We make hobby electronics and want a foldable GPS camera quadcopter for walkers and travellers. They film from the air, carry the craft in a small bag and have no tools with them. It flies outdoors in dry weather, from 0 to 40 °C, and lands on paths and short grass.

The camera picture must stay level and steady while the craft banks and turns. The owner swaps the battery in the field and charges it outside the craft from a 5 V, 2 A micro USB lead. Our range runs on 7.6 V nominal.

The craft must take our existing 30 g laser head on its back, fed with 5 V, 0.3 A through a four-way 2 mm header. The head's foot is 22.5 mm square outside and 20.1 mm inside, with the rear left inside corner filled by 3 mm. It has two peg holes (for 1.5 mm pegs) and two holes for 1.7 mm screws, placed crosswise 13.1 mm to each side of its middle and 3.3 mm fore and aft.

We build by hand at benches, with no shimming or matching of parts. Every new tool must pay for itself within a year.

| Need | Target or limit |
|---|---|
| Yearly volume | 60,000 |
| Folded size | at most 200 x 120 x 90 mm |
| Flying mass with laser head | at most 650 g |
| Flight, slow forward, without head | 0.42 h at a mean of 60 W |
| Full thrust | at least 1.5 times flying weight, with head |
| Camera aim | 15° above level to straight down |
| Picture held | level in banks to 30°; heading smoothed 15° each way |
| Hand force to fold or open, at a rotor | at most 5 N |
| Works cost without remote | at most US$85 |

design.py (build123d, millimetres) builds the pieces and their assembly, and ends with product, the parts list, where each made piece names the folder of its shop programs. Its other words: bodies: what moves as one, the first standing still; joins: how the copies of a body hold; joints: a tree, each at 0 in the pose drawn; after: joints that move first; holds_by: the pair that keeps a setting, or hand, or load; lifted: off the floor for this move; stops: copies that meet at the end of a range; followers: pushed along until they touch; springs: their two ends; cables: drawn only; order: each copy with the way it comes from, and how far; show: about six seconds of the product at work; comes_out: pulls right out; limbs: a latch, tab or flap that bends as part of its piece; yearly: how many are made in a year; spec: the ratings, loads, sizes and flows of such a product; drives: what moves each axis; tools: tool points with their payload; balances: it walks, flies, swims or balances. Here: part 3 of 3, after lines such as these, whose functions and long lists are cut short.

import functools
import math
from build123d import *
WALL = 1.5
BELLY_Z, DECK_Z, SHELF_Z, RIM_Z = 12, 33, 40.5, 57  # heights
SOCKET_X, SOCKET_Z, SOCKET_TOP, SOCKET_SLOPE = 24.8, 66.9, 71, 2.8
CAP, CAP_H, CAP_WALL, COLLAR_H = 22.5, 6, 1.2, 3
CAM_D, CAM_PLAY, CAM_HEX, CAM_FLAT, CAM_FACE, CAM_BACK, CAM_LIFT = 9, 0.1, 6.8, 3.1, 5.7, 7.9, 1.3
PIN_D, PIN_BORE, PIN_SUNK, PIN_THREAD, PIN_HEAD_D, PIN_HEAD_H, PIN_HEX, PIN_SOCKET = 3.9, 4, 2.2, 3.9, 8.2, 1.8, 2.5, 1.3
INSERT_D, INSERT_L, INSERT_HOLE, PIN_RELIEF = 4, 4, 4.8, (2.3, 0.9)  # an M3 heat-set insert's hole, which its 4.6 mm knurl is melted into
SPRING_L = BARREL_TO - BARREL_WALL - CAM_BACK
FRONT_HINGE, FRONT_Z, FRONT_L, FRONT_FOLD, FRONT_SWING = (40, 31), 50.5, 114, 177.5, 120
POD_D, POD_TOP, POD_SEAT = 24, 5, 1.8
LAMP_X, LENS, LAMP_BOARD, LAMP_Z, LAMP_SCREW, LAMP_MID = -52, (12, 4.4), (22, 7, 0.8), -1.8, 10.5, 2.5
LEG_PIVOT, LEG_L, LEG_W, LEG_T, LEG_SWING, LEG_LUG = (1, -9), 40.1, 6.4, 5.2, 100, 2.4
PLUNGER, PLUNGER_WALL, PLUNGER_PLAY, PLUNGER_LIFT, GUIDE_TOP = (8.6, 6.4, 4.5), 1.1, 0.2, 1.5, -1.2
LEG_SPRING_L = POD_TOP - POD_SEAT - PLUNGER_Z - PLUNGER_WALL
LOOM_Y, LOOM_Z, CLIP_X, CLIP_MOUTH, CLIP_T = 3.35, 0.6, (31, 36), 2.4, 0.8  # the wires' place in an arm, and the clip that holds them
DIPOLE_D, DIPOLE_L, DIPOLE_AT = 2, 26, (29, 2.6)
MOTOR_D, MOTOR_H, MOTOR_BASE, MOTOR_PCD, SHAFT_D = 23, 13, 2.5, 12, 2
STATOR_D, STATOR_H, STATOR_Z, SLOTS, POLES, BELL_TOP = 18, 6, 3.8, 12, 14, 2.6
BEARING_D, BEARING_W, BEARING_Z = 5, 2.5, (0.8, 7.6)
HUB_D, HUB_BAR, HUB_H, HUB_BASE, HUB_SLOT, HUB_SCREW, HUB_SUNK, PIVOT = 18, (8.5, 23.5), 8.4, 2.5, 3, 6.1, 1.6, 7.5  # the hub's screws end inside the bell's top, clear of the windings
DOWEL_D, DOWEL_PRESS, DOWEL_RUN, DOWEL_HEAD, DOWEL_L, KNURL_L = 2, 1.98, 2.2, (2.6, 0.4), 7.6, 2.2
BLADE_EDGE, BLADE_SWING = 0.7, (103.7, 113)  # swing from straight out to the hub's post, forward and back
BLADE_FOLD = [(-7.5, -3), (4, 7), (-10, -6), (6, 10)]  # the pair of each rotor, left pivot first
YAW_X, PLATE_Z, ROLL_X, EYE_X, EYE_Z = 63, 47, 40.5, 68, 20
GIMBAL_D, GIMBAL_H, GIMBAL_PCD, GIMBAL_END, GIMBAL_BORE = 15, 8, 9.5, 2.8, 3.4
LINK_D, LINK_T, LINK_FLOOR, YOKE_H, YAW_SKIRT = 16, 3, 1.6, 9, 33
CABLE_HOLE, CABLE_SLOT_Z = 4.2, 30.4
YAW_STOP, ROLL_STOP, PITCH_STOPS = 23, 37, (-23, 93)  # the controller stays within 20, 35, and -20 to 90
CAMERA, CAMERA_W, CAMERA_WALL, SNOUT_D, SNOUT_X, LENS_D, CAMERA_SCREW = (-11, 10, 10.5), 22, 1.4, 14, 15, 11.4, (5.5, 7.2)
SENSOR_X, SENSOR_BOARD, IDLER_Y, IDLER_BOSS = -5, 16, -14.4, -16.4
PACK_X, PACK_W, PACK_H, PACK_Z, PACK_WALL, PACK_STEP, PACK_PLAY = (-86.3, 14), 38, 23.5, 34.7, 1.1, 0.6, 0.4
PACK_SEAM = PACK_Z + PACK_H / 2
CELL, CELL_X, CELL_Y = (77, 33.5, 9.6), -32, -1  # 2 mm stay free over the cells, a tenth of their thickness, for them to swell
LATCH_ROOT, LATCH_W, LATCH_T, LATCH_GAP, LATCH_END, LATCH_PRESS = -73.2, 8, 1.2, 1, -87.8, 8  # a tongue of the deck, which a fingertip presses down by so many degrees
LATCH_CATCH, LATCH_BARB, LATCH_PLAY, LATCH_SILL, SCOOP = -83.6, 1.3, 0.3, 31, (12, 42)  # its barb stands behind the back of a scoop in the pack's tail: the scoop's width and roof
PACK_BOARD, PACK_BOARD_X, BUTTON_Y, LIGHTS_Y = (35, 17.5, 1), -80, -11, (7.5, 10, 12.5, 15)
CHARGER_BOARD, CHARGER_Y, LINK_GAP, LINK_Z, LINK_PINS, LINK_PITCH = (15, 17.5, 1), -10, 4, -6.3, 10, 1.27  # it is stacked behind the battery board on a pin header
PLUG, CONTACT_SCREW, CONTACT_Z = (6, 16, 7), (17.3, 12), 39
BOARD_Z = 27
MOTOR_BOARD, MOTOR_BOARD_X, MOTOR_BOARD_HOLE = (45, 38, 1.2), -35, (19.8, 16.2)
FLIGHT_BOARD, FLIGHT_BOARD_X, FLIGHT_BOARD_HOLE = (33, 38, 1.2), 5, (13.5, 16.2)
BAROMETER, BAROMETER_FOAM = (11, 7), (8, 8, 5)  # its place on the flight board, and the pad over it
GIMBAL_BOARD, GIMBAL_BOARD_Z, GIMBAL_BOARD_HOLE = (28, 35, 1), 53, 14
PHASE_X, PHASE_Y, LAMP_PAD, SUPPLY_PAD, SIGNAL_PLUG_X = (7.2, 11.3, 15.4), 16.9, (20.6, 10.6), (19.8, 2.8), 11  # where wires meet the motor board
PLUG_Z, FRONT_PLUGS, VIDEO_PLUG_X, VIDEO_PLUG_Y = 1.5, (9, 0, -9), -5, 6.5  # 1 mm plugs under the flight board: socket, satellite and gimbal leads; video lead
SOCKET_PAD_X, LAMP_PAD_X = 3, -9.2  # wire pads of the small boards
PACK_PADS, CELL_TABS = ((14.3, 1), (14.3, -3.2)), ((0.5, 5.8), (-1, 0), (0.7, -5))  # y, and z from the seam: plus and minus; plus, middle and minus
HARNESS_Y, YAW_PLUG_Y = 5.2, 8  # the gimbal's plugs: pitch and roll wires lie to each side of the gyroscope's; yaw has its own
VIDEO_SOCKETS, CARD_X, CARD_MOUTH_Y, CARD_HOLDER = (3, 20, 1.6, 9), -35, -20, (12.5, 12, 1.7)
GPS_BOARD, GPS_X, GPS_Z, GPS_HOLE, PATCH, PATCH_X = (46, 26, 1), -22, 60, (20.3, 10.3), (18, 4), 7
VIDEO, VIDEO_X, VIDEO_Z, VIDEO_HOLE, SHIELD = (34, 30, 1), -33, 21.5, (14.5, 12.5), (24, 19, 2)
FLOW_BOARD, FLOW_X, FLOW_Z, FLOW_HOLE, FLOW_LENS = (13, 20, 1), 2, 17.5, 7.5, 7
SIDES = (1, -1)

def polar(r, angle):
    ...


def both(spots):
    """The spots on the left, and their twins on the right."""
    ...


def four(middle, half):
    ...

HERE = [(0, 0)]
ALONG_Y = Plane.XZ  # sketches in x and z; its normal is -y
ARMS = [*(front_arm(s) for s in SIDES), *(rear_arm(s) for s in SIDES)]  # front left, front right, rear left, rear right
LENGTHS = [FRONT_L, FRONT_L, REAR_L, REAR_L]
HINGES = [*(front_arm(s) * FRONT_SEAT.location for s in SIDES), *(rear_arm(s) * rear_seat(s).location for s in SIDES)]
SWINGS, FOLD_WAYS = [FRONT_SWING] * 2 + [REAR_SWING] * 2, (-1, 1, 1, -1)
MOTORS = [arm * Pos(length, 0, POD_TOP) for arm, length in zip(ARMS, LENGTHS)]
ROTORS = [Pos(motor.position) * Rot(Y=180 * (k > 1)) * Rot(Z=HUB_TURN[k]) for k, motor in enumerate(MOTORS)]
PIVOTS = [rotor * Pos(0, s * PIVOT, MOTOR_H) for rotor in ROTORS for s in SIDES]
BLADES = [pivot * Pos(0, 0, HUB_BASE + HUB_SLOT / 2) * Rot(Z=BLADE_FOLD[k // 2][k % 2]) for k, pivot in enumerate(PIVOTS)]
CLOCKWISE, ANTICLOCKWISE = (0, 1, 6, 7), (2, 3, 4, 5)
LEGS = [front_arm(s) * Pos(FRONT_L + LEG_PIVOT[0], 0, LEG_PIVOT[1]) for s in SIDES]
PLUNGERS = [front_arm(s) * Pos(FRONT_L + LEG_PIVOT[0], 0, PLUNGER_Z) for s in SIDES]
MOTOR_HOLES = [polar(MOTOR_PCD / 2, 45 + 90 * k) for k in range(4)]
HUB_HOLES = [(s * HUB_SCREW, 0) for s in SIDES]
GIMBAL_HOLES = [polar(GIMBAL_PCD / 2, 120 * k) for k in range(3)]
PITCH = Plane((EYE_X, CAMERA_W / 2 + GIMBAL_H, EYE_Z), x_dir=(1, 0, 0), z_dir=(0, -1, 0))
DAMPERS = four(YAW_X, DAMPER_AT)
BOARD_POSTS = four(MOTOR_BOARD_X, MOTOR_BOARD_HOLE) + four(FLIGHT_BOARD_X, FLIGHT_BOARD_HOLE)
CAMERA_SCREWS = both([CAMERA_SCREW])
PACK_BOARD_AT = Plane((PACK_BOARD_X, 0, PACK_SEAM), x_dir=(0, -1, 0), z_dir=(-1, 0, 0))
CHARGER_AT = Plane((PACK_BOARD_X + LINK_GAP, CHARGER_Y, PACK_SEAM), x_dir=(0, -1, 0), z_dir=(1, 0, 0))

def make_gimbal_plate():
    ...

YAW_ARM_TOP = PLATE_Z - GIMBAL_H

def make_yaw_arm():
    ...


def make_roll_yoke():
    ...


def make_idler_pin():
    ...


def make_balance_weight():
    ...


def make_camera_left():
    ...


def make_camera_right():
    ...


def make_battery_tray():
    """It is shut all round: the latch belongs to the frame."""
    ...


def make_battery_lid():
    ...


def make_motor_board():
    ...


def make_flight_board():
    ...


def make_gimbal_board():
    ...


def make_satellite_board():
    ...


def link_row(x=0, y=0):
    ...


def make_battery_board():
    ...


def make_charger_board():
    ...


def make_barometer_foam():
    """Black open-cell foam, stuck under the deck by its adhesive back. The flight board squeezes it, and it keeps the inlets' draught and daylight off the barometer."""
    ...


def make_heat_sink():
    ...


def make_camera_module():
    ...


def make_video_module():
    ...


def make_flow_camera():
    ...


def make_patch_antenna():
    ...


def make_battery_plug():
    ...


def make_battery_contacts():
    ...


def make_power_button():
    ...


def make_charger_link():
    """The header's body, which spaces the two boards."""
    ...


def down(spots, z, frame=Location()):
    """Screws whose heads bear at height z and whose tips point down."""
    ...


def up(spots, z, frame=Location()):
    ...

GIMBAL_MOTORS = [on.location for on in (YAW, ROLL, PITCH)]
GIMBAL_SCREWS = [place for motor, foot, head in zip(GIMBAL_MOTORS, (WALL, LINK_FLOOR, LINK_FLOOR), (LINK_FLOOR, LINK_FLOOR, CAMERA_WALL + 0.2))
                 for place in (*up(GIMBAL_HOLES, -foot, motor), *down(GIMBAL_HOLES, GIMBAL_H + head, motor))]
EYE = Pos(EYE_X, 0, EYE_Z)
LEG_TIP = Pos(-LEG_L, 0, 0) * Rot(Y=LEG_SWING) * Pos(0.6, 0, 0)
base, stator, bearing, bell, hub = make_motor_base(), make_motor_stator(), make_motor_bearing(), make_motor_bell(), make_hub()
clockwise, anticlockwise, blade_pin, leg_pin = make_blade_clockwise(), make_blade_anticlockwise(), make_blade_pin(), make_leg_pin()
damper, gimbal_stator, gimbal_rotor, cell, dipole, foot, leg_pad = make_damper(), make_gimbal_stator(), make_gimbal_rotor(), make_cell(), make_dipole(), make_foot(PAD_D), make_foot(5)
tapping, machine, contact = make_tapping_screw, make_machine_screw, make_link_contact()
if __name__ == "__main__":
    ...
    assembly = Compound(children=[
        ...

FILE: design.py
        *[motor * Pos(0, 0, z) * bearing for motor in MOTORS for z in BEARING_Z],  # Motor bearing
        *[rotor * bell for rotor in ROTORS],  # Motor bell
        *[place * machine(2, 4) for motor in MOTORS for place in up(MOTOR_HOLES, -POD_SEAT, motor)],  # Motor screw
        *[rotor * Pos(0, 0, MOTOR_H) * hub for rotor in ROTORS],  # Hub
        *[place * machine(1.6, 3) for rotor in ROTORS for place in down(HUB_HOLES, MOTOR_H + HUB_BASE - HUB_SUNK, rotor)],  # Hub screw
        *[pivot * Pos(0, 0, HUB_H - DOWEL_HEAD[1]) * blade_pin for pivot in PIVOTS],  # Blade pin
        *[BLADES[k] * clockwise for k in CLOCKWISE],  # Blade clockwise
        *[BLADES[k] * anticlockwise for k in ANTICLOCKWISE],  # Blade anticlockwise
        *[Pos(x, y, (SHELF_Z + WALL + PLATE_Z) / 2) * damper for x, y in DAMPERS],  # Damper
        Location() * make_gimbal_plate(),  # Gimbal plate-1
        Location() * make_yaw_arm(),  # Yaw arm-1
        Location() * make_roll_yoke(),  # Roll yoke-1
        *[motor * gimbal_stator for motor in GIMBAL_MOTORS],  # Gimbal stator
        *[motor * gimbal_rotor for motor in GIMBAL_MOTORS],  # Gimbal rotor
        *[place * machine(1.6, 4) for place in GIMBAL_SCREWS],  # Gimbal screw
        EYE * make_camera_left(),  # Camera left-1
        EYE * make_camera_right(),  # Camera right-1
        EYE * make_camera_module(),  # Camera module-1
        *[place * tapping(1.4, 14) for place in down(CAMERA_SCREWS, CAMERA_W / 2 - 1.2, EYE * ALONG_Y.location)],  # Camera screw
        EYE * Pos(0, IDLER_BOSS, 0) * Rot(X=90) * make_idler_pin(),  # Idler pin-1
        EYE * Pos(0, IDLER_Y, 0) * Rot(X=90) * make_balance_weight(),  # Balance weight-1
        Pos(MOTOR_BOARD_X, 0, BOARD_Z) * make_motor_board(),  # Motor board-1
        Pos(FLIGHT_BOARD_X, 0, BOARD_Z) * make_flight_board(),  # Flight board-1
        Pos(FLIGHT_BOARD_X + BAROMETER[0], BAROMETER[1], DECK_Z - BAROMETER_FOAM[2]) * make_barometer_foam(),  # Barometer foam-1
        *[place * tapping(1.7, 5) for place in up(BOARD_POSTS, BOARD_Z)],  # Board screw
        Pos(YAW_X, 0, GIMBAL_BOARD_Z) * make_gimbal_board(),  # Gimbal board-1
        *[place * tapping(1.7, 5) for place in down(both([(YAW_X, GIMBAL_BOARD_HOLE)]), GIMBAL_BOARD_Z + GIMBAL_BOARD[2])],  # Gimbal board screw
        Pos(GPS_X, 0, GPS_Z) * make_satellite_board(),  # Satellite board-1
        Pos(GPS_X + PATCH_X, 0, GPS_Z + GPS_BOARD[2]) * make_patch_antenna(),  # Patch antenna-1
        *[place * tapping(1.7, 4) for place in up(four(GPS_X, GPS_HOLE), GPS_Z)],  # Satellite screw
        Pos(VIDEO_X, 0, VIDEO_Z) * make_video_module(),  # Video module-1
        Pos(VIDEO_X, 0, VIDEO_Z - SHIELD[2]) * make_heat_sink(),  # Heat sink-1
        Pos(FLOW_X, 0, FLOW_Z) * make_flow_camera(),  # Downward camera-1
        *[place * tapping(1.7, 5) for place in down(four(VIDEO_X, VIDEO_HOLE), VIDEO_Z + VIDEO[2]) + down(both([(FLOW_X, FLOW_HOLE)]), FLOW_Z + FLOW_BOARD[2])],  # Module screw
        Location() * make_battery_contacts(),  # Battery contacts-1
        *[place * tapping(1.7, 5) for place in down(both([CONTACT_SCREW]), CONTACT_Z + 1.5)],  # Contact screw
        Location() * make_battery_tray(),  # Battery tray-1
        Location() * make_battery_lid(),  # Battery lid-1
        *[Pos(CELL_X, CELL_Y, PACK_Z + PACK_WALL + CELL[2] * (k + 0.5)) * cell for k in range(2)],  # Cell
        PACK_BOARD_AT.location * make_battery_board(),  # Battery board-1
        PACK_BOARD_AT.location * Pos(-BUTTON_Y, 0, PACK_BOARD[2]) * make_power_button(),  # Power button-1
        PACK_BOARD_AT.location * Pos(-CHARGER_Y, LINK_Z, 0) * make_charger_link(),  # Charger link-1
        *[PACK_BOARD_AT.location * Pos(x, y) * contact for x, y in link_row(-CHARGER_Y, LINK_Z)],  # Link contact
        CHARGER_AT.location * make_charger_board(),  # Charger board-1
        Pos(PACK_X[1], 0, PACK_SEAM) * make_battery_plug(),  # Battery plug-1
    ])


# The product's description.

CORNERS = ["front left", "front right", "rear left", "rear right"]
ARM_NAMES = ["Front arm left-1", "Front arm right-1", "Rear arm left-1", "Rear arm right-1"]
COVER_NAMES = ["Front arm cover-1", "Front arm cover-2", "Rear arm cover-1", "Rear arm cover-2"]
BLADE_NAMES = {**{k: f"Blade clockwise-{n + 1}" for n, k in enumerate(CLOCKWISE)}, **{k: f"Blade anticlockwise-{n + 1}" for n, k in enumerate(ANTICLOCKWISE)}}
SEAT_NAMES = ["Main frame-1"] * 2 + ["Hinge carrier left-1", "Hinge carrier right-1"]
SPIN_WAYS = (-1, 1, 1, -1)
ALL_OPEN = {f"{corner} fold": swing for corner, swing in zip(CORNERS, SWINGS)}
GREY, DARK, BLACK = "#5d6373 plastic", "#3a3c42 plastic", "#2a2a2d plastic"
UP, DOWN, PIN_STEEL = [0, 0, 1], [0, 0, -1], "cold-heading steel C10C"
MOTOR = "brushless outrunner motor 1806, 1700 rpm/V, 7.6 V 7 A"  # 7 A is its peak: 2.7 N of thrust at 7,300 rpm; hover takes 15 W at 5,100 rpm, in the propeller's wash
HEADER = "board stacking pin header 1 x 10, 1.27 mm pitch, 4 mm high, 1 A a pin"
GIMBAL_MOTOR = "brushless gimbal motor 15 x 8 with 3.4 mm hollow shaft and Hall sensors, 7.6 V 0.5 A"


def at(frame, x=0, y=0, z=0):
    return [round(v, 3) for v in (frame * Pos(x, y, z)).position]


def way(frame, x=0, y=0, z=0):
    return [round(v, 5) for v in (frame * Pos(x, y, z)).position - frame.position]


def copies(name, count, batch=0):
    """The names of one batch of a piece's copies."""
    return [f"{name}-{batch * count + n + 1}" for n in range(count)]


def made(name, material, finish, **more):
    return {name: {"folder": name.lower().replace(" ", "_"), "material": material, "finish": finish, **more}}


def tapped(spots, d, pitch, z0, z1):
    return [{"male": False, "d": d, "pitch": pitch, "from": [x, y, z0], "to": [x, y, z1]} for x, y in spots]


def put(names, way_in=None, travel=20):
    return {"put": [names] if isinstance(names, str) else names, **({"from": way_in, "travel": travel} if way_in else {})}


def motor_names(k):
    return [f"Motor base-{k + 1}", f"Motor stator-{k + 1}", *copies("Motor bearing", 2, k)]


def blade_joint(k):
    return f"{CORNERS[k // 2]} blade {k % 2 + 1}"


def arm_steps(k):
    arm, hinge, n = ARMS[k], HINGES[k], k + 1
    cover = [put(COVER_NAMES[k]), put(f"Lamp lens-{n}", way(arm, z=1)), put(f"Lamp board-{n}", way(arm, z=1)), put(f"Lamp screw-{n}", way(arm, z=1))]
    leg = [*(put(f"{name}-{n}", way(arm, z=-1)) for name in ("Leg spring", "Leg plunger", "Leg")), put(f"Leg pin-{n}", way(arm, y=-1)), put(f"Leg pad-{n}", way(LEGS[k] * LEG_TIP, z=-1))] if k < 2 else []
    steps = [put(ARM_NAMES[k]), put([*motor_names(k), f"Motor bell-{n}"], way(arm, z=1)), put(copies("Motor screw", 4, k), way(arm, z=-1)),
             put(f"Wire clip-{n}", way(arm, z=-1)), *([put(f"Dipole-{k - 1}", way(arm, z=-1))] if k > 1 else []),
             {"group": f"cover {n}", "steps": cover}, put(f"@cover {n}", way(arm, z=-1)), put(copies("Cover screw", 4, k), way(arm, z=-1)), *leg,
             put(f"Hinge spring-{n}", way(hinge, z=-1)), put(f"Sliding cam-{n}", way(hinge, z=-1))]
    return [put(f"Fixed cam-{n}", way(hinge, z=1)), {"group": f"arm {n}", "steps": steps}, put(f"@arm {n}", way(hinge, z=1), 45), put(f"Hinge pin-{n}", way(hinge, z=1), 30)]


def propeller_steps(k):
    """The lower blade of a pair goes in first."""
    out, pair = way(ROTORS[k], z=1), (2 * k + 1, 2 * k) if 2 * k in CLOCKWISE else (2 * k, 2 * k + 1)
    riveted = [put(f"Hub-{k + 1}"), *({"put": [BLADE_NAMES[j]], "path": [way(BLADES[j], x=9), way(BLADES[j], z=25)]} for j in pair), put(copies("Blade pin", 2, k), out)]
    return [{"group": f"propeller {k + 1}", "steps": riveted}, put(f"@propeller {k + 1}", out), put(copies("Hub screw", 2, k), out)]


def blade_open(k):
    return 90 * SIDES[k % 2] - BLADE_FOLD[k // 2][k % 2]

def blade_range(k):
    """From the hub's post on one side to the post on the other."""
    lead, trail = BLADE_SWING
    return [blade_open(k) - (lead if k in CLOCKWISE else trail), blade_open(k) + (trail if k in CLOCKWISE else lead)]


def gimbal_motor(k):
    return [f"Gimbal stator-{k + 1}", f"Gimbal rotor-{k + 1}"]


def laid(r, *runs):
    """Stations along straights and bends of radius r: body, place, heading and an upward that doesn't twist. A run is a body and its corners."""
    bodies, points = zip(*((body, Vector(p)) for body, *spots in runs for p in spots))
    ways = [(b - a).normalized() for a, b in zip(points, points[1:])]
    lift = ways[0].cross(Vector(UP) if abs(ways[0].Z) < 0.9 else Vector(ways[1].X, ways[1].Y)).cross(ways[0]).normalized()
    stations = [(bodies[0], points[0], ways[0], lift)]
    for body, p, a, b in zip(bodies[1:], points[1:], ways, ways[1:]):
        turn = a.get_angle(b)
        reach, bent = r * math.tan(math.radians(turn / 2)), lift.rotate(Axis((0, 0, 0), a.cross(b)), turn) if turn > 0.1 else lift
        stations += [(body, p - a * reach, a, lift), (body, p + b * reach, b, bent)]
        lift = bent
    stations.append((bodies[-1], points[-1], ways[-1], lift))
    return [s for k, s in enumerate(stations) if not k or (s[1] - stations[k - 1][1]).length > 0.2]


def strand(stations, across, upward):
    """One wire of a bundle."""
    return [(body, p + lift.cross(w) * across + lift * upward, w) for body, p, w, lift in stations]


def cable(d, colour, stations, side=1):
    flip = lambda v, digits: [round(c, digits) for c in (v.X, side * v.Y, v.Z)]
    return {"d": d, "finish": f"{colour} rubber", "through": [[body if side > 0 else body.replace("left", "right"), flip(p, 2), flip(w, 4)] for body, p, w, *_ in stations]}


def lead(d, colour, *runs, side=1):
    return cable(d, colour, laid(BEND * d, *runs), side)


def ribbon(d, colours, *runs):
    """Cores side by side, the first on the left."""
    stations, colours = laid((BEND + 1.3) * d, *runs), colours.split()
    return [cable(d, colour, strand(stations, 1.04 * d * ((len(colours) - 1) / 2 - k), 0)) for k, colour in enumerate(colours)]


def bundle(cores, stations):
    """Four or seven 32 AWG wires laid together."""
    ring_of, framed = min(cores, 6), [(*stations[0][:3], stations[0][2].cross(Vector(UP)).normalized())]
    for body, p, w, *_ in stations[1:]:
        before, lift = framed[-1][2:]
        turn = before.get_angle(w)
        framed.append((body, p, w, lift.rotate(Axis((0, 0, 0), before.cross(w)), turn) if turn > 0.1 else lift))
    places = [polar(FINE_WIRE / 2 / math.sin(math.pi / ring_of), 360 * k / ring_of) for k in range(ring_of)] + HERE * (cores - ring_of)
    return [cable(FINE_WIRE, "black", strand(framed, *place)) for place in places]


def on_arm(k, *points):
    return (f"{CORNERS[k]} arm", *(at(ARMS[k], *p) for p in points))


def arm_loom(k):
    """Three phases and the lamp's pair, laid together from a motor to the motor board; from a rear arm, the antenna's lead too."""
    length, ahead, wires, places = LENGTHS[k], 1 if k < 2 else -1, [], LOOM_PLACES[k > 1]
    slot, lamp, dip, under = length - 7.9, length + LAMP_X + LAMP_MID + LAMP_PAD_X, -2, BOARD_Z - 3.8
    inside = on_arm(k, (slot, 0, POD_TOP + STATOR_Z), (slot, 0, LOOM_Z), (length - 15.5, 0, LOOM_Z), (length - 23.5, LOOM_Y, LOOM_Z), (CLIP_X[1] + 1, LOOM_Y, LOOM_Z), (30, LOOM_Y, LOOM_Z), (22, LOOM_Y, dip))
    if k < 2:
        stations = laid(LOOM_BEND, inside, on_arm(k, (11.8, LOOM_Y, dip)), ("frame", (LOOP_X, LOOP_Y[0], FRONT_Z + dip), *((LOOP_X, y, LOOP_TOP) for y in LOOP_Y), (LOOP_X, LOOP_Y[1], 22.6), (18, 8.2, 22.6), (7, 14.6, 22), (3.5, 15, 22)))
        lamp_way = [(-9, LAMP_PAD[1], under)]
    else:
        stations = laid(LOOM_BEND, inside, on_arm(k, (14, LOOM_Y, dip), (9.6, 8.4, dip)), ("frame", (-65, 25.6, 17.2), (-76, 26, 17.8), (-78.4, 14.6, 19.7), (-67, 17.2, 20.6)))
        lamp_way = [(-60.5, 15.2, under - 0.3), (-58.6, 15, under)]
    beyond = lambda x, place: [s for s in strand(stations, *place) if s[0] == "frame" or (ARMS[k].inverse() * Pos(s[1])).position.X < x]
    for n, (x, place) in enumerate(zip(PHASE_X[::-1], places)):
        x, z = MOTOR_BOARD_X + ahead * x, under - 1.2 * n
        wires.append((1.1, "black", strand(stations, *place) + laid(BEND * 1.1, ("frame", (MOTOR_BOARD_X + ahead * 21, PHASE_Y, z), (x, PHASE_Y, z), (x, PHASE_Y, BOARD_Z)))))
    x, top = MOTOR_BOARD_X + ahead * LAMP_PAD[0], LAMP_Z + LAMP_BOARD[2] + 0.5
    start, end = laid(1, on_arm(k, (lamp, 0, top), (lamp - 2, 0, top))), laid(BEND, ("frame", *lamp_way, (x, LAMP_PAD[1], under), (x, LAMP_PAD[1], BOARD_Z)))
    for s, colour in zip(SIDES, ("red", "black")):
        wires.append((0.6, colour, strand(start, 0.8 * s * ahead, 0) + beyond(CLIP_X[1] + 2, (places[3][0] + 0.31 * s, places[3][1])) + strand(end, 0.31 * s, 0)))
    if k > 1:
        (x, y), z = DIPOLE_AT, VIDEO_Z + VIDEO[2] + 0.4
        wires.append((0.8, "grey", laid(1, on_arm(k, (x, -y, 2.2), (x - 4, -y, 2.2))) + beyond(17, (0, 1.35))[:-2] + laid(BEND * 0.8, ("frame", (-72, 8, 20), (-66, 5.5, z), (-54, 5.5, z), (-48, 7, z), *((VIDEO_X + 5.5, y, z) for y in (7, 1.2)), (VIDEO_X - VIDEO[0] / 2 + 3, 1.2, z)))))
    return [cable(*wire, side) for side in SIDES for wire in wires]


def harness(d, place, before, after, reach):
    """A bundle's own first and last runs, and between them its place in the gimbal's harness, which it follows through one, two or three hollow shafts."""
    under, back, front, out = YAW_ARM_TOP - HARNESS_BEND, ROLL_X - LINK_T - 3.2, ROLL_X + GIMBAL_H + LINK_T + 2.4, PITCH.origin.Y + LINK_T + 3
    runs = [("frame", (YAW_X, 0, PLATE_Z - 1)), ("yaw arm", (YAW_X, 0, under), (53, 0, under))]
    if reach > 1:
        runs += [("yaw arm", (48, 0, under), (42.5, 0, CABLE_SLOT_Z), (back, 0, CABLE_SLOT_Z), (back, 0, EYE_Z)), ("yoke", (front, 0, EYE_Z), (front, 8, EYE_Z + 3.6))]
    if reach > 2:
        runs += [("yoke", (front, 17, EYE_Z + 7.6), (59, out, EYE_Z + 6.4), (EYE_X, out, EYE_Z)), ("camera", (EYE_X, CAMERA_W / 2 + 1, EYE_Z))]
    shared = strand(laid(HARNESS_BEND, *runs), *(0.6 * v for v in place))
    (x, y, z), (body, last, heading) = shared[0][1], shared[-1]
    first = laid(3.05 * d, ("frame", *before, (x, y, before[-1][2]), (x, y, z + 0.5)))
    return first + shared + laid(3.05 * d, (body, last + heading * 0.3, *after(last, heading)))


def plugged(y, reach, back_y, z, dip):
    """From a plug at the gimbal board's front edge, round and back under the board."""
    return (GIMBAL_FRONT, y, GIMBAL_TOP + 0.9), (GIMBAL_FRONT + reach, y, GIMBAL_TOP + 0.9), (GIMBAL_FRONT + reach, back_y, z - dip), (GIMBAL_FRONT - 5, back_y, z)


FOUR_CORES, FLEX, FOIL = "red black white yellow", 0.3, "orange orange"
FINE_WIRE = 0.38
BEND, LOOM_BEND, HARNESS_BEND = 3.4, 4.4, 4.5  # a wire's bends, in diameters; those of an arm's loom and of the gimbal's harness
LOOP_X, LOOP_Y, LOOP_TOP = 27.9, (17.6, 8.2), 60.4  # a front arm draws 20 mm of wire out of this loop as it opens
LOOM_PLACES = [[(-0.6, -0.6), (0.6, -0.6), (0.6, 0.6), (-0.6, 0.6)], [(0.6, -0.6), (-0.6, -0.6), (-0.6, 0.6), (0.6, 0.6)]]  # of its wires, front and rear
PLUGS_Z, FLIGHT_FRONT, FLIGHT_BACK, RISER_X = BOARD_Z + FLIGHT_BOARD[2] + PLUG_Z, FLIGHT_BOARD_X + FLIGHT_BOARD[0] / 2, FLIGHT_BOARD_X - FLIGHT_BOARD[0] / 2, 25.7
VIDEO_IN, VIDEO_IN_Z = VIDEO_X + VIDEO_SOCKETS[3] + VIDEO_SOCKETS[0] / 2, VIDEO_Z + VIDEO[2] + VIDEO_SOCKETS[2] / 2
GIMBAL_TOP, GIMBAL_FRONT = GIMBAL_BOARD_Z + GIMBAL_BOARD[2], YAW_X + GIMBAL_BOARD[0] / 2
GAP_Y, GAP_Z, MAIN_LEAD = CELL_Y + CELL[1] / 2 + 1.05, PACK_Z + PACK_WALL + CELL[2], 2.2  # beside the cells; 14 AWG, 2.1 mm2, in thin FEP
ROLL_PLACE, PITCH_PLACE, GYRO_PLACE, VIDEO_PLACE = (-1, -1), (1, -1), (-1, 1), (1, 1)
UNDER_PLUGS_Z, UNDER_BOARD_Z = BOARD_Z - PLUG_Z, PLATE_Z + 3.6


def rising(y, window_y):
    """From a plug under the flight board up through the deck's window."""
    return (FLIGHT_FRONT - 1, y, UNDER_PLUGS_Z), (RISER_X, y, UNDER_PLUGS_Z), (RISER_X, y, DECK_Z - 3.5), (RISER_X, window_y, DECK_Z + 1)


# Rails. 7.6 V, 28 A peak: two cells, through the battery board's 30 A fuse and switch, a pair of 14 AWG leads, the blade connector and another such pair to the motor board.
#   Each pair lies side by side, so that the compass feels little of its current.
#   7.6 V, 2 A: from the motor board by the ten-way lead to the flight board, and on by the gimbal lead (1 A).
#   5 V, 2 A: the flight board's step-down converter, for the video module (0.6 A), the laser head's socket (0.3 A) and the satellite board.
#   5 V, 2 A: the pack's USB inlet, for the charger board, which fills the cells with 1.1 A through two pins a pole of its header.
#   3.3 V, 0.1 to 0.3 A: a linear regulator on each of the motor, flight, gimbal, satellite and battery boards. Both cameras live on the video module's.
# Rotors: each has three half bridges and a controller on the motor board (7 A), and three 1.1 mm phase wires in its arm, which also bring back the voltage it is timed by.
# Gimbal motors: each has a DRV8311 on the gimbal board (0.5 A), and a bundle of seven 32 AWG wires for its phases and Hall sensors. Four more bring the camera's gyroscope to that board.
#   The camera's video lead is nineteen 0.24 mm coaxial wires, whose plug (10 x 2.6 x 1) is drawn lengthwise through the empty shafts first; the other wires follow bare,
#   and their insulation-piercing plug is pressed on afterwards. The loose bundles twist in the shafts. Nothing has a brake.
# Lamps: two low-side switches on the motor board, and a pair of 0.6 mm wires in each arm.
# Sensors: gyroscope, barometer and 2.4 GHz receiver on the flight board; satellite receiver and compass by the six-way lead; laser head by the socket lead;
#   both cameras and both dipoles go to the video module, with slack for the belly to be held off. The battery's button cuts all drives.
CABLES = [
    *arm_loom(0), *arm_loom(2),
    *(lead(MAIN_LEAD, colour, ("frame", (PACK_X[1] + PLUG[0], SUPPLY_PAD[1], PACK_SEAM), (27.8, SUPPLY_PAD[1], PACK_SEAM), (27.8, SUPPLY_PAD[1], 19.8), (MOTOR_BOARD_X + SUPPLY_PAD[0], SUPPLY_PAD[1], 19.8),
                         (MOTOR_BOARD_X + SUPPLY_PAD[0], SUPPLY_PAD[1], BOARD_Z + 0.6)), side=s) for s, colour in zip(SIDES, ("red", "black"))),
    *ribbon(0.9, "red red black black" + " white" * 6, ("frame", (MOTOR_BOARD_X + SIGNAL_PLUG_X, 0, PLUGS_Z), (FLIGHT_BACK, 0, PLUGS_Z))),
    *ribbon(0.6, FOUR_CORES, ("frame", *rising(FRONT_PLUGS[0], 8.2), (RISER_X, 8.2, 39), (RISER_X, 5.6, 47), (RISER_X, 5.6, 54), (SOCKET_X + SOCKET_PAD_X, 0, 62), (SOCKET_X + SOCKET_PAD_X, 0, SOCKET_Z))),
    *ribbon(0.5, FOUR_CORES + " blue green", ("frame", *rising(FRONT_PLUGS[1], 0)[:2], (RISER_X, 0, 52), (14, 0, GPS_Z + GPS_BOARD[2] + PLUG_Z), (GPS_X + GPS_BOARD[0] / 2, 0, GPS_Z + GPS_BOARD[2] + PLUG_Z))),
    *ribbon(0.6, FOUR_CORES, ("frame", *rising(FRONT_PLUGS[2], -8.2), (RISER_X, -8.2, 39), (RISER_X, -5.6, 47), (RISER_X, -5.6, GIMBAL_TOP + PLUG_Z), (42, 0, GIMBAL_TOP + PLUG_Z), (YAW_X - GIMBAL_BOARD[0] / 2, 0, GIMBAL_TOP + PLUG_Z))),
    *ribbon(0.5, FOUR_CORES, ("frame", (VIDEO_PLUG_X, VIDEO_PLUG_Y, UNDER_PLUGS_Z), *((12, VIDEO_PLUG_Y, z) for z in (UNDER_PLUGS_Z, 20.7)), (-9, VIDEO_PLUG_Y, 20.7), (-15, VIDEO_PLUG_Y, VIDEO_IN_Z), (VIDEO_IN, VIDEO_PLUG_Y, VIDEO_IN_Z))),
    *ribbon(FLEX, FOIL, ("frame", (-3, -5, FLOW_Z + FLOW_BOARD[2]), (-3, -5, 20.5), (-12, -5, VIDEO_IN_Z), (VIDEO_IN, -5, VIDEO_IN_Z))),
    *bundle(7, laid(3.6, ("frame", (GIMBAL_FRONT, YAW_PLUG_Y, GIMBAL_BOARD_Z - 0.9), (GIMBAL_FRONT + 4.5, YAW_PLUG_Y, GIMBAL_BOARD_Z - 0.9), (GIMBAL_FRONT + 4.5, 3, PLATE_Z - 1.4), (YAW_X + 6.9, 3, PLATE_Z - 1.4)))),
    *bundle(7, harness(1.1, ROLL_PLACE, plugged(HARNESS_Y, 4.8, 0.6, UNDER_BOARD_Z, 1.5), lambda p, w: [(50, p.Y, p.Z), (43, 2.8, 29), (42, 2.8, EYE_Z + 6.9)], 1)),
    *bundle(7, harness(1.1, PITCH_PLACE, plugged(-HARNESS_Y, 4.8, -0.6, UNDER_BOARD_Z, 1.5), lambda p, w: [p + w * 2.5, (59, 17.6, EYE_Z + 8), (EYE_X - 5, 17.6, EYE_Z + 5.2)], 2)),
    *bundle(4, harness(0.9, GYRO_PLACE, plugged(0, 6.5, -5.4, UNDER_BOARD_Z + 1.2, 0), lambda p, w: [(p.X, 6.7, p.Z), (EYE_X + SENSOR_X + 0.6, 6.7, p.Z)], 3)),
    cable(1.2, "grey", harness(1.2, VIDEO_PLACE, [(VIDEO_IN, 0, VIDEO_IN_Z), (9, 0, VIDEO_IN_Z), (17, 0, 14.8), (23, 0, 14.8), (28.6, 0, 26), (28.6, 0, UNDER_BOARD_Z + 0.4)], lambda p, w: [(p.X, 6.7, p.Z), (EYE_X + SENSOR_X + 0.6, 6.7, p.Z)], 3)),
    *(cable(MAIN_LEAD, colour, laid(3.05 * MAIN_LEAD, ("battery", (PACK_BOARD_X, y, PACK_SEAM + z), (-78.4, y, PACK_SEAM + z), (-72, GAP_Y, GAP_Z + s * 1.12), (10.45, GAP_Y, GAP_Z + s * 1.12), (10.45, PLUG[1] / 2, GAP_Z + s * 1.12))))
      for s, colour, (y, z) in zip(SIDES, ("red", "black"), PACK_PADS)),
    *(lead(d, "grey", ("battery", (PACK_BOARD_X, y, PACK_SEAM + z), (CELL_X - CELL[0] / 2, y, PACK_SEAM + z))) for (y, z), d in zip(CELL_TABS, (MAIN_LEAD, 0.8, MAIN_LEAD))),
]


product = {
    "name": "Folding GPS camera quadcopter",
    "yearly": 60000,
    "pieces": {
        **made("Main frame", "PC-ABS", DARK), **made("Top shell", "PC-ABS", GREY), **made("Belly cover", "ABS", DARK),
        **made("Hinge carrier left", "PA6-GF30", DARK), **made("Hinge carrier right", "PA6-GF30", DARK),
        **made("Socket base", "ABS", "#4a4e59 plastic"), **made("Socket cover", "ABS", "#666a76 plastic"),
        **made("Front arm left", "PA6-GF30", GREY), **made("Front arm right", "PA6-GF30", GREY), **made("Rear arm left", "PA6-GF30", GREY), **made("Rear arm right", "PA6-GF30", GREY),
        **made("Front arm cover", "ABS", DARK), **made("Rear arm cover", "ABS", DARK), **made("Lamp lens", "PC", "clear"), **made("Leg", "PA6-GF30", DARK),
        **made("Leg plunger", "acetal (POM)", BLACK), **made("Leg spring", "spring steel", "steel"), **made("Balance weight", "sintered steel", "blackened steel"),
        **made("Fixed cam", "acetal (POM)", BLACK), **made("Sliding cam", "PA6", "white plastic"), **made("Hinge retainer", "PA6-GF30", BLACK), **made("Hinge spring", "spring steel", "steel"),
        **made("Hinge pin", PIN_STEEL, "nickel", threads=[{"male": True, "d": 3, "pitch": 0.5, "from": [0, 0, -PIN_SUNK - PIN_RELIEF[1]], "to": [0, 0, -PIN_SUNK - PIN_THREAD]}]),
        **made("Blade pin", PIN_STEEL, "nickel", set=True), **made("Idler pin", PIN_STEEL, "nickel"), **made("Leg pin", PIN_STEEL, "nickel"),
        **made("Hub", "PA6-GF30", BLACK), **made("Blade clockwise", "PA6-GF30", "#353537 plastic"), **made("Blade anticlockwise", "PA6-GF30", "#353537 plastic"),
        **made("Damper", "silicone", "grey rubber"), **made("Gimbal plate", "PC", BLACK), **made("Yaw arm", "PA6-GF30", DARK), **made("Roll yoke", "PA6-GF30", DARK),
        **made("Camera left", "ABS", DARK), **made("Camera right", "ABS", DARK), **made("Battery tray", "PC-ABS V0", DARK), **made("Battery lid", "PC-ABS V0", DARK),
        **made("Heat sink", "aluminium 6063-T6", "aluminium"), **made("Barometer foam", "foam", "black foam"),
        **{k: v for name in ("Motor", "Flight", "Gimbal", "Satellite", "Socket", "Lamp", "Battery", "Charger") for k, v in made(f"{name} board", "FR4", "green").items()},
        "Motor base": {"bought": MOTOR, "material": "aluminium", "finish": "black paint", "grams": 2.8, "threads": tapped(MOTOR_HOLES, 2, 0.4, 0, MOTOR_BASE)},
        "Motor stator": {"bought": MOTOR, "material": "copper", "finish": "copper", "grams": 9},
        "Motor bearing": {"bought": MOTOR, "material": "steel", "finish": "steel", "grams": 0.25},
        "Motor bell": {"bought": MOTOR, "material": "aluminium", "finish": "chrome", "grams": 9.5, "threads": tapped(HUB_HOLES, 1.6, 0.35, MOTOR_H, MOTOR_H - BELL_TOP)},
        "Gimbal stator": {"bought": GIMBAL_MOTOR, "material": "steel", "finish": "black paint", "grams": 3.6, "threads": tapped(GIMBAL_HOLES, 1.6, 0.35, 0, GIMBAL_END)},
        "Gimbal rotor": {"bought": GIMBAL_MOTOR, "material": "steel", "finish": "dark grey paint", "grams": 3.2, "threads": tapped(GIMBAL_HOLES, 1.6, 0.35, GIMBAL_H, GIMBAL_H - GIMBAL_END)},
        "Camera module": {"bought": "camera module 16 x 16 with lens and inertial sensor, 3.3 V 0.6 W", "material": "glass", "finish": "black plastic", "grams": 5},
        "Video module": {"bought": "5 GHz Wi-Fi video module with microSD holder, 5 V 2 W", "material": "FR4", "finish": "steel", "grams": 8},
        "Downward camera": {"bought": "optical flow camera module, 3.3 V 0.2 W", "material": "FR4", "finish": "black plastic", "grams": 1.6},
        "Patch antenna": {"bought": "ceramic GNSS patch antenna 18 x 18 x 4", "material": "ceramic", "finish": "#c9a27a paint", "grams": 6},
        "Wire clip": {"bought": "self-adhesive J cable clip for bundles of 2.5 mm", "material": "PA6", "finish": "white plastic", "grams": 0.05},
        "Dipole": {"bought": "5 GHz strip dipole antenna with coaxial lead", "material": "FR4", "finish": "black plastic", "grams": 0.4},
        "Cell": {"bought": "lithium polymer pouch cell 3.8 V 3400 mAh, 77 x 33.5 x 9.6", "material": "aluminium", "finish": "aluminium", "grams": 64},
        "Battery plug": {"bought": "four-way blade receptacle for battery packs, 30 A", "material": "PBT", "finish": "black plastic", "grams": 2},
        "Battery contacts": {"bought": "four-way blade battery connector with ears, 30 A", "material": "PBT", "finish": "black plastic", "grams": 3},
        "Power button": {"bought": "tactile switch 6 x 6 x 6, 12 V 50 mA", "material": "PA6", "finish": "black plastic", "grams": 0.3},
        "Charger link": {"bought": HEADER, "material": "PA6", "finish": "black plastic", "grams": 0.1}, "Link contact": {"bought": HEADER, "material": "brass", "finish": "brass", "grams": 0.01},
        "Tail pad": {"bought": "FOOT 6x1.5"}, "Leg pad": {"bought": "FOOT 5x1.5"}, "Hinge insert": {"bought": "INSERT M3x4"},
        "Motor screw": {"bought": "ISO7045 M2x4"}, "Hub screw": {"bought": "ISO7045 M1.6x3", "finish": "blackened steel"}, "Gimbal screw": {"bought": "ISO7045 M1.6x4", "finish": "blackened steel"},
        **{f"{name} screw": {"bought": f"TAPPING {size}", "finish": "blackened steel"} for name, size in (
            ("Shell", "2x8"), ("Belly", "2x8"), ("Carrier", "2x7"), ("Retainer", "2x8"), ("Socket", "1.7x6"), ("Ear", "1.7x8"), ("Cover", "1.7x6"), ("Board", "1.7x5"), ("Gimbal board", "1.7x5"),
            ("Module", "1.7x5"), ("Contact", "1.7x5"), ("Satellite", "1.7x4"), ("Lamp", "1.4x4"), ("Camera", "1.4x14"))},
    },
    "bodies": {
        "frame": ["Main frame-1"],
        **{f"{corner} arm": [ARM_NAMES[k], COVER_NAMES[k], *copies("Cover screw", 4, k), *copies("Motor screw", 4, k), *motor_names(k), *([f"Leg pin-{k + 1}", f"Leg spring-{k + 1}"] if k < 2 else [f"Dipole-{k - 1}"]),
                             *(f"{name}-{k + 1}" for name in ("Lamp lens", "Lamp board", "Lamp screw", "Wire clip", "Hinge spring"))] for k, corner in enumerate(CORNERS)},
        **{f"{corner} cam": [f"Sliding cam-{k + 1}"] for k, corner in enumerate(CORNERS)},
        **{f"{corner} rotor": [f"Motor bell-{k + 1}", f"Hub-{k + 1}", *copies("Hub screw", 2, k), *copies("Blade pin", 2, k)] for k, corner in enumerate(CORNERS)},
        **{blade_joint(k): [BLADE_NAMES[k]] for k in range(8)},
        **{f"{corner} leg": [f"Leg-{k + 1}", f"Leg pad-{k + 1}"] for k, corner in enumerate(CORNERS[:2])},
        **{f"{corner} plunger": [f"Leg plunger-{k + 1}"] for k, corner in enumerate(CORNERS[:2])},
        "yaw arm": ["Yaw arm-1", "Gimbal rotor-1", "Gimbal stator-2", *copies("Gimbal screw", 3, 1), *copies("Gimbal screw", 3, 2)],
        "yoke": ["Roll yoke-1", "Gimbal rotor-2", "Gimbal stator-3", "Idler pin-1", "Balance weight-1", *copies("Gimbal screw", 3, 3), *copies("Gimbal screw", 3, 4)],
        "camera": ["Camera left-1", "Camera right-1", "Camera module-1", "Gimbal rotor-3", *copies("Camera screw", 2), *copies("Gimbal screw", 3, 5)],
        "battery": ["Battery tray-1", "Battery lid-1", *copies("Cell", 2), "Battery board-1", "Power button-1", "Charger link-1", *copies("Link contact", LINK_PINS), "Charger board-1", "Battery plug-1"],
    },
    "joins": [  # hinge pins and the motor, hub and gimbal screws also have thread locker
        ["Top shell-1", "Main frame-1", "snap"], ["Patch antenna-1", "Satellite board-1", "solder"], ["Heat sink-1", "Video module-1", "glue"], ["Barometer foam-1", "Main frame-1", "glue"],
        ["Camera module-1", "Camera left-1", "glue"], ["Idler pin-1", "Roll yoke-1", "press"], ["Balance weight-1", "Roll yoke-1", "glue"],
        ["Battery lid-1", "Battery tray-1", "weld"], ["Cell-1", "Battery tray-1", "glue"], ["Cell-2", "Cell-1", "glue"], ["Power button-1", "Battery board-1", "solder"],
        *([contact, name, "solder"] for contact in copies("Link contact", LINK_PINS) for name in ("Battery board-1", "Charger board-1")),
        *(join for k in range(4) for join in ([f"Hinge insert-{k + 1}", SEAT_NAMES[k], "press"], [f"Wire clip-{k + 1}", ARM_NAMES[k], "glue"])),  # the inserts are melted in
        *([f"Blade pin-{k + 1}", f"Hub-{k // 2 + 1}", "stake"] for k in range(8)),
        *([name, holder, "snap"] for name in copies("Damper", 4) for holder in ("Main frame-1", "Gimbal plate-1")),  # pulled through, and soft enough for the gimbal to float
        *(join for k in range(2) for join in ([f"Tail pad-{k + 1}", "Belly cover-1", "glue"], [f"Leg pad-{k + 1}", f"Leg-{k + 1}", "glue"],
                                              [f"Leg pin-{k + 1}", COVER_NAMES[k], "press"], [f"Dipole-{k + 1}", ARM_NAMES[k + 2], "glue"])),
    ],
    "joints": [
        *({"name": f"{corner} fold", "type": "hinge", "on": "frame", "moves": f"{corner} arm", "at": at(HINGES[k], z=CAM_BACK), "axis": way(HINGES[k], z=FOLD_WAYS[k]), "range": [0, SWINGS[k]],
           "holds_by": [f"Sliding cam-{k + 1}", f"Fixed cam-{k + 1}"], **({"lifted": True, "after": {f"{CORNERS[k - 2]} fold": FRONT_SWING}} if k > 1 else {})} for k, corner in enumerate(CORNERS)),
        *({"name": f"{corner} detent", "type": "slide", "on": f"{corner} arm", "moves": f"{corner} cam", "at": at(HINGES[k], z=CAM_BACK), "axis": way(HINGES[k], z=1), "range": [0, CAM_LIFT]}
          for k, corner in enumerate(CORNERS)),
        *({"name": f"{corner} rotor", "type": "hinge", "on": f"{corner} arm", "moves": f"{corner} rotor", "at": at(MOTORS[k], z=MOTOR_H / 2), "axis": way(MOTORS[k], z=SPIN_WAYS[k]), "after": ALL_OPEN}
          for k, corner in enumerate(CORNERS)),
        *({"name": blade_joint(k), "type": "hinge", "on": f"{CORNERS[k // 2]} rotor", "moves": blade_joint(k), "at": at(BLADES[k]), "axis": way(BLADES[k], z=1), "range": blade_range(k),
           "after": {**ALL_OPEN, blade_joint(k ^ 1): blade_open(k ^ 1)}, "holds_by": "load"} for k in range(8)),
        *({"name": f"{corner} leg", "type": "hinge", "on": f"{corner} arm", "moves": f"{corner} leg", "at": at(LEGS[k]), "axis": way(LEGS[k], y=-1), "range": [0, LEG_SWING],
           "after": {f"{corner} fold": FRONT_SWING}, "lifted": True, "holds_by": [f"Leg plunger-{k + 1}", f"Leg-{k + 1}"]} for k, corner in enumerate(CORNERS[:2])),
        *({"name": f"{corner} leg detent", "type": "slide", "on": f"{corner} arm", "moves": f"{corner} plunger", "at": at(PLUNGERS[k], z=PLUNGER_WALL), "axis": UP, "range": [0, PLUNGER_LIFT]}
          for k, corner in enumerate(CORNERS[:2])),
        {"name": "yaw", "type": "hinge", "on": "frame", "moves": "yaw arm", "at": at(GIMBAL_MOTORS[0], z=GIMBAL_H / 2), "axis": UP, "range": [-YAW_STOP, YAW_STOP], "after": ALL_OPEN},
        {"name": "roll", "type": "hinge", "on": "yaw arm", "moves": "yoke", "at": at(GIMBAL_MOTORS[1], z=GIMBAL_H / 2), "axis": [1, 0, 0], "range": [-ROLL_STOP, ROLL_STOP]},
        {"name": "pitch", "type": "hinge", "on": "yoke", "moves": "camera", "at": at(GIMBAL_MOTORS[2], z=GIMBAL_H / 2), "axis": [0, 1, 0], "range": list(PITCH_STOPS)},
        {"name": "battery", "type": "slide", "on": "frame", "moves": "battery", "at": [CELL_X, 0, PACK_SEAM], "axis": [-1, 0, 0], "range": [0, 104], "comes_out": True,
         "after": {"latch": LATCH_PRESS}, "holds_by": ["Battery tray-1", "Main frame-1"]},
    ],
    "limbs": [{"name": "latch", "of": "Main frame-1", "box": [[LATCH_END - 1, -LATCH_W / 2 - 0.4, LATCH_SILL - 1], [LATCH_ROOT - 0.3, LATCH_W / 2 + 0.4, DECK_Z + WALL + LATCH_BARB + 0.5]],
               "at": [LATCH_ROOT, 0, DECK_Z + WALL - LATCH_T / 2], "axis": [0, -1, 0], "range": [0, LATCH_PRESS]}],
    "stops": [
        *({"joint": f"{corner} fold", "at": end, "between": [ARM_NAMES[k], SEAT_NAMES[k]]} for k, corner in enumerate(CORNERS) for end in (0, SWINGS[k])),
        *({"joint": f"{corner} leg", "at": end, "between": [f"Leg-{k + 1}", COVER_NAMES[k]]} for k, corner in enumerate(CORNERS[:2]) for end in (0, LEG_SWING)),
        *({"joint": blade_joint(k), "at": end, "between": [BLADE_NAMES[k], f"Hub-{k // 2 + 1}"]} for k in range(8) for end in blade_range(k)),
        *({"joint": joint, "at": s * end, "between": pair} for joint, end, pair in (("yaw", YAW_STOP, ["Yaw arm-1", "Gimbal plate-1"]), ("roll", ROLL_STOP, ["Roll yoke-1", "Yaw arm-1"])) for s in SIDES),
        *({"joint": "pitch", "at": end, "between": ["Camera right-1", "Roll yoke-1"]} for end in PITCH_STOPS),
        {"joint": "battery", "at": 0, "between": ["Battery plug-1", "Battery contacts-1"]},
    ],
    "followers": [
        *({"joint": f"{corner} detent", "between": [f"Sliding cam-{k + 1}", f"Fixed cam-{k + 1}"], "toward": -1} for k, corner in enumerate(CORNERS)),
        *({"joint": f"{corner} leg detent", "between": [f"Leg plunger-{k + 1}", f"Leg-{k + 1}"], "toward": -1} for k, corner in enumerate(CORNERS[:2])),
    ],
    "springs": [
        *({"copy": f"Hinge spring-{k + 1}", "from": [f"{corner} cam", at(HINGES[k], z=CAM_BACK)], "to": [f"{corner} arm", at(HINGES[k], z=CAM_BACK + SPRING_L)]} for k, corner in enumerate(CORNERS)),
        *({"copy": f"Leg spring-{k + 1}", "from": [f"{corner} plunger", at(PLUNGERS[k], z=PLUNGER_WALL)], "to": [f"{corner} arm", at(PLUNGERS[k], z=PLUNGER_WALL + LEG_SPRING_L)]}
          for k, corner in enumerate(CORNERS[:2])),
    ],
    "drives": [
        *({"joint": f"{corner} rotor", "by": [f"Motor stator-{k + 1}", f"Motor bell-{k + 1}"], "rated": 0.025, "peak": 0.04, "speed": 48000, "brake": False} for k, corner in enumerate(CORNERS)),
        *({"joint": joint, "by": gimbal_motor(k), "rated": 0.004, "peak": 0.008, "speed": 100, "brake": False} for k, joint in enumerate(("yaw", "roll", "pitch"))),
    ],
    "tools": [{"on": "Socket base-1", "at": [SOCKET_X, 0, SOCKET_TOP + COLLAR_H], "payload_kg": 0.03}],  # the laser head
    "balances": True,
    "cables": CABLES,
    "order": [
        put("Main frame-1"), put(copies("Hinge insert", 2), UP),
        *(step for k in (2, 3) for step in ({"group": f"carrier {k - 1}", "steps": [put(SEAT_NAMES[k]), put(f"Hinge insert-{k + 1}", way(HINGES[k], z=1))]}, put(f"@carrier {k - 1}", DOWN))),
        put(copies("Carrier screw", 6), DOWN),
        *(step for k in (2, 3, 0, 1) for step in arm_steps(k)), put(copies("Hinge retainer", 2), UP), put(copies("Retainer screw", 4), UP),
        put("Battery contacts-1", UP, 30), put(copies("Contact screw", 2), UP, 30), put("Barometer foam-1", DOWN), put(["Motor board-1", "Flight board-1"], DOWN, 30), put(copies("Board screw", 8), DOWN),
        put(copies("Damper", 4), UP), put("Gimbal plate-1", UP),
        {"group": "gimbal", "steps": [
            put("Roll yoke-1"), put(gimbal_motor(1), [-1, 0, 0]), put(copies("Gimbal screw", 3, 3), [1, 0, 0], 30),
            {"group": "camera", "steps": [put("Camera left-1"), put(gimbal_motor(2), [0, 1, 0]), put(copies("Gimbal screw", 3, 5), [0, -1, 0]), put("Camera module-1", [0, -1, 0]),
                                          put("Camera right-1", [0, -1, 0]), put(copies("Camera screw", 2), [0, -1, 0])]},
            put("@camera", [1, 0, 0], 30), put(copies("Gimbal screw", 3, 4), [0, 1, 0]), put("Idler pin-1", [0, -1, 0]), put("Balance weight-1", [0, -1, 0]),
            {"group": "yaw", "steps": [put("Yaw arm-1"), put(gimbal_motor(0), UP), put(copies("Gimbal screw", 3, 1), DOWN, 30)]}, put("@yaw", [-1, 0, 0], 45), put(copies("Gimbal screw", 3, 2), [-1, 0, 0])]},
        put("@gimbal", DOWN, 50), put(copies("Gimbal screw", 3), UP), put("Gimbal board-1", UP), put(copies("Gimbal board screw", 2), UP),
        {"group": "top", "steps": [put("Top shell-1"), {"group": "satellite", "steps": [put("Satellite board-1"), put("Patch antenna-1", UP)]}, put("@satellite", DOWN), put(copies("Satellite screw", 4), DOWN),
                                   put("Socket board-1", UP), put("Socket base-1", UP), put(copies("Socket screw", 2), DOWN), put("Socket cover-1", UP), put(copies("Ear screw", 2), UP)]},
        put("@top", UP, 35), put(copies("Shell screw", 4), DOWN, 50),
        # The leads of gimbal, satellite board and socket drop through the deck's window and plug in under the flight board. The belly is plugged in held 40 mm off, and shut last.
        {"group": "belly", "steps": [put("Belly cover-1"), put(copies("Tail pad", 2), DOWN), {"group": "video", "steps": [put("Video module-1"), put("Heat sink-1", DOWN)]}, put("@video", UP),
                                     put("Downward camera-1", UP, 25), put(copies("Module screw", 6), UP)]}, put("@belly", DOWN, 40), put(copies("Belly screw", 4), DOWN, 30),
        *(step for k in range(4) for step in propeller_steps(k)),
        {"group": "pack", "steps": [put("Battery tray-1"), put("Cell-1", UP), put("Cell-2", UP), {"group": "key", "steps": [put("Battery board-1"), put("Power button-1", [-1, 0, 0]),
                                    put(["Charger link-1", *copies("Link contact", LINK_PINS)], [1, 0, 0]), put("Charger board-1", [1, 0, 0])]}, put("@key", UP), put("Battery plug-1", UP), put("Battery lid-1", UP)]}, put("@pack", [-1, 0, 0], 110),
    ],
    "show": [
        {"move": {f"{corner} fold": FRONT_SWING for corner in CORNERS[:2]}, "seconds": 1},
        {"move": {**ALL_OPEN, **{f"{corner} leg": LEG_SWING for corner in CORNERS[:2]}}, "seconds": 1.2},
        {"move": {blade_joint(k): blade_open(k) for k in range(8)}, "seconds": 0.6},
        {"move": {**{f"{corner} rotor": 720 for corner in CORNERS}, "yaw": 20, "roll": 20, "pitch": -15}, "light": True, "seconds": 1.2, "steady": True},
        {"move": {**{f"{corner} rotor": 1440 for corner in CORNERS}, "yaw": -20, "roll": -20, "pitch": 30}, "light": True, "seconds": 1.2, "steady": True},
        {"move": {**{f"{corner} rotor": 2160 for corner in CORNERS}, "yaw": 0, "roll": 0, "pitch": 90}, "light": True, "seconds": 1.2, "steady": True},
    ],
    "spec": {"grams": 550, "volts": 7.6, "watts": 60, "run_hours": 0.42},  # the flying mass is an estimate, with wires and without the laser head; power and time are those of slow forward flight, and hovering takes 67 W for 0.38 h
}
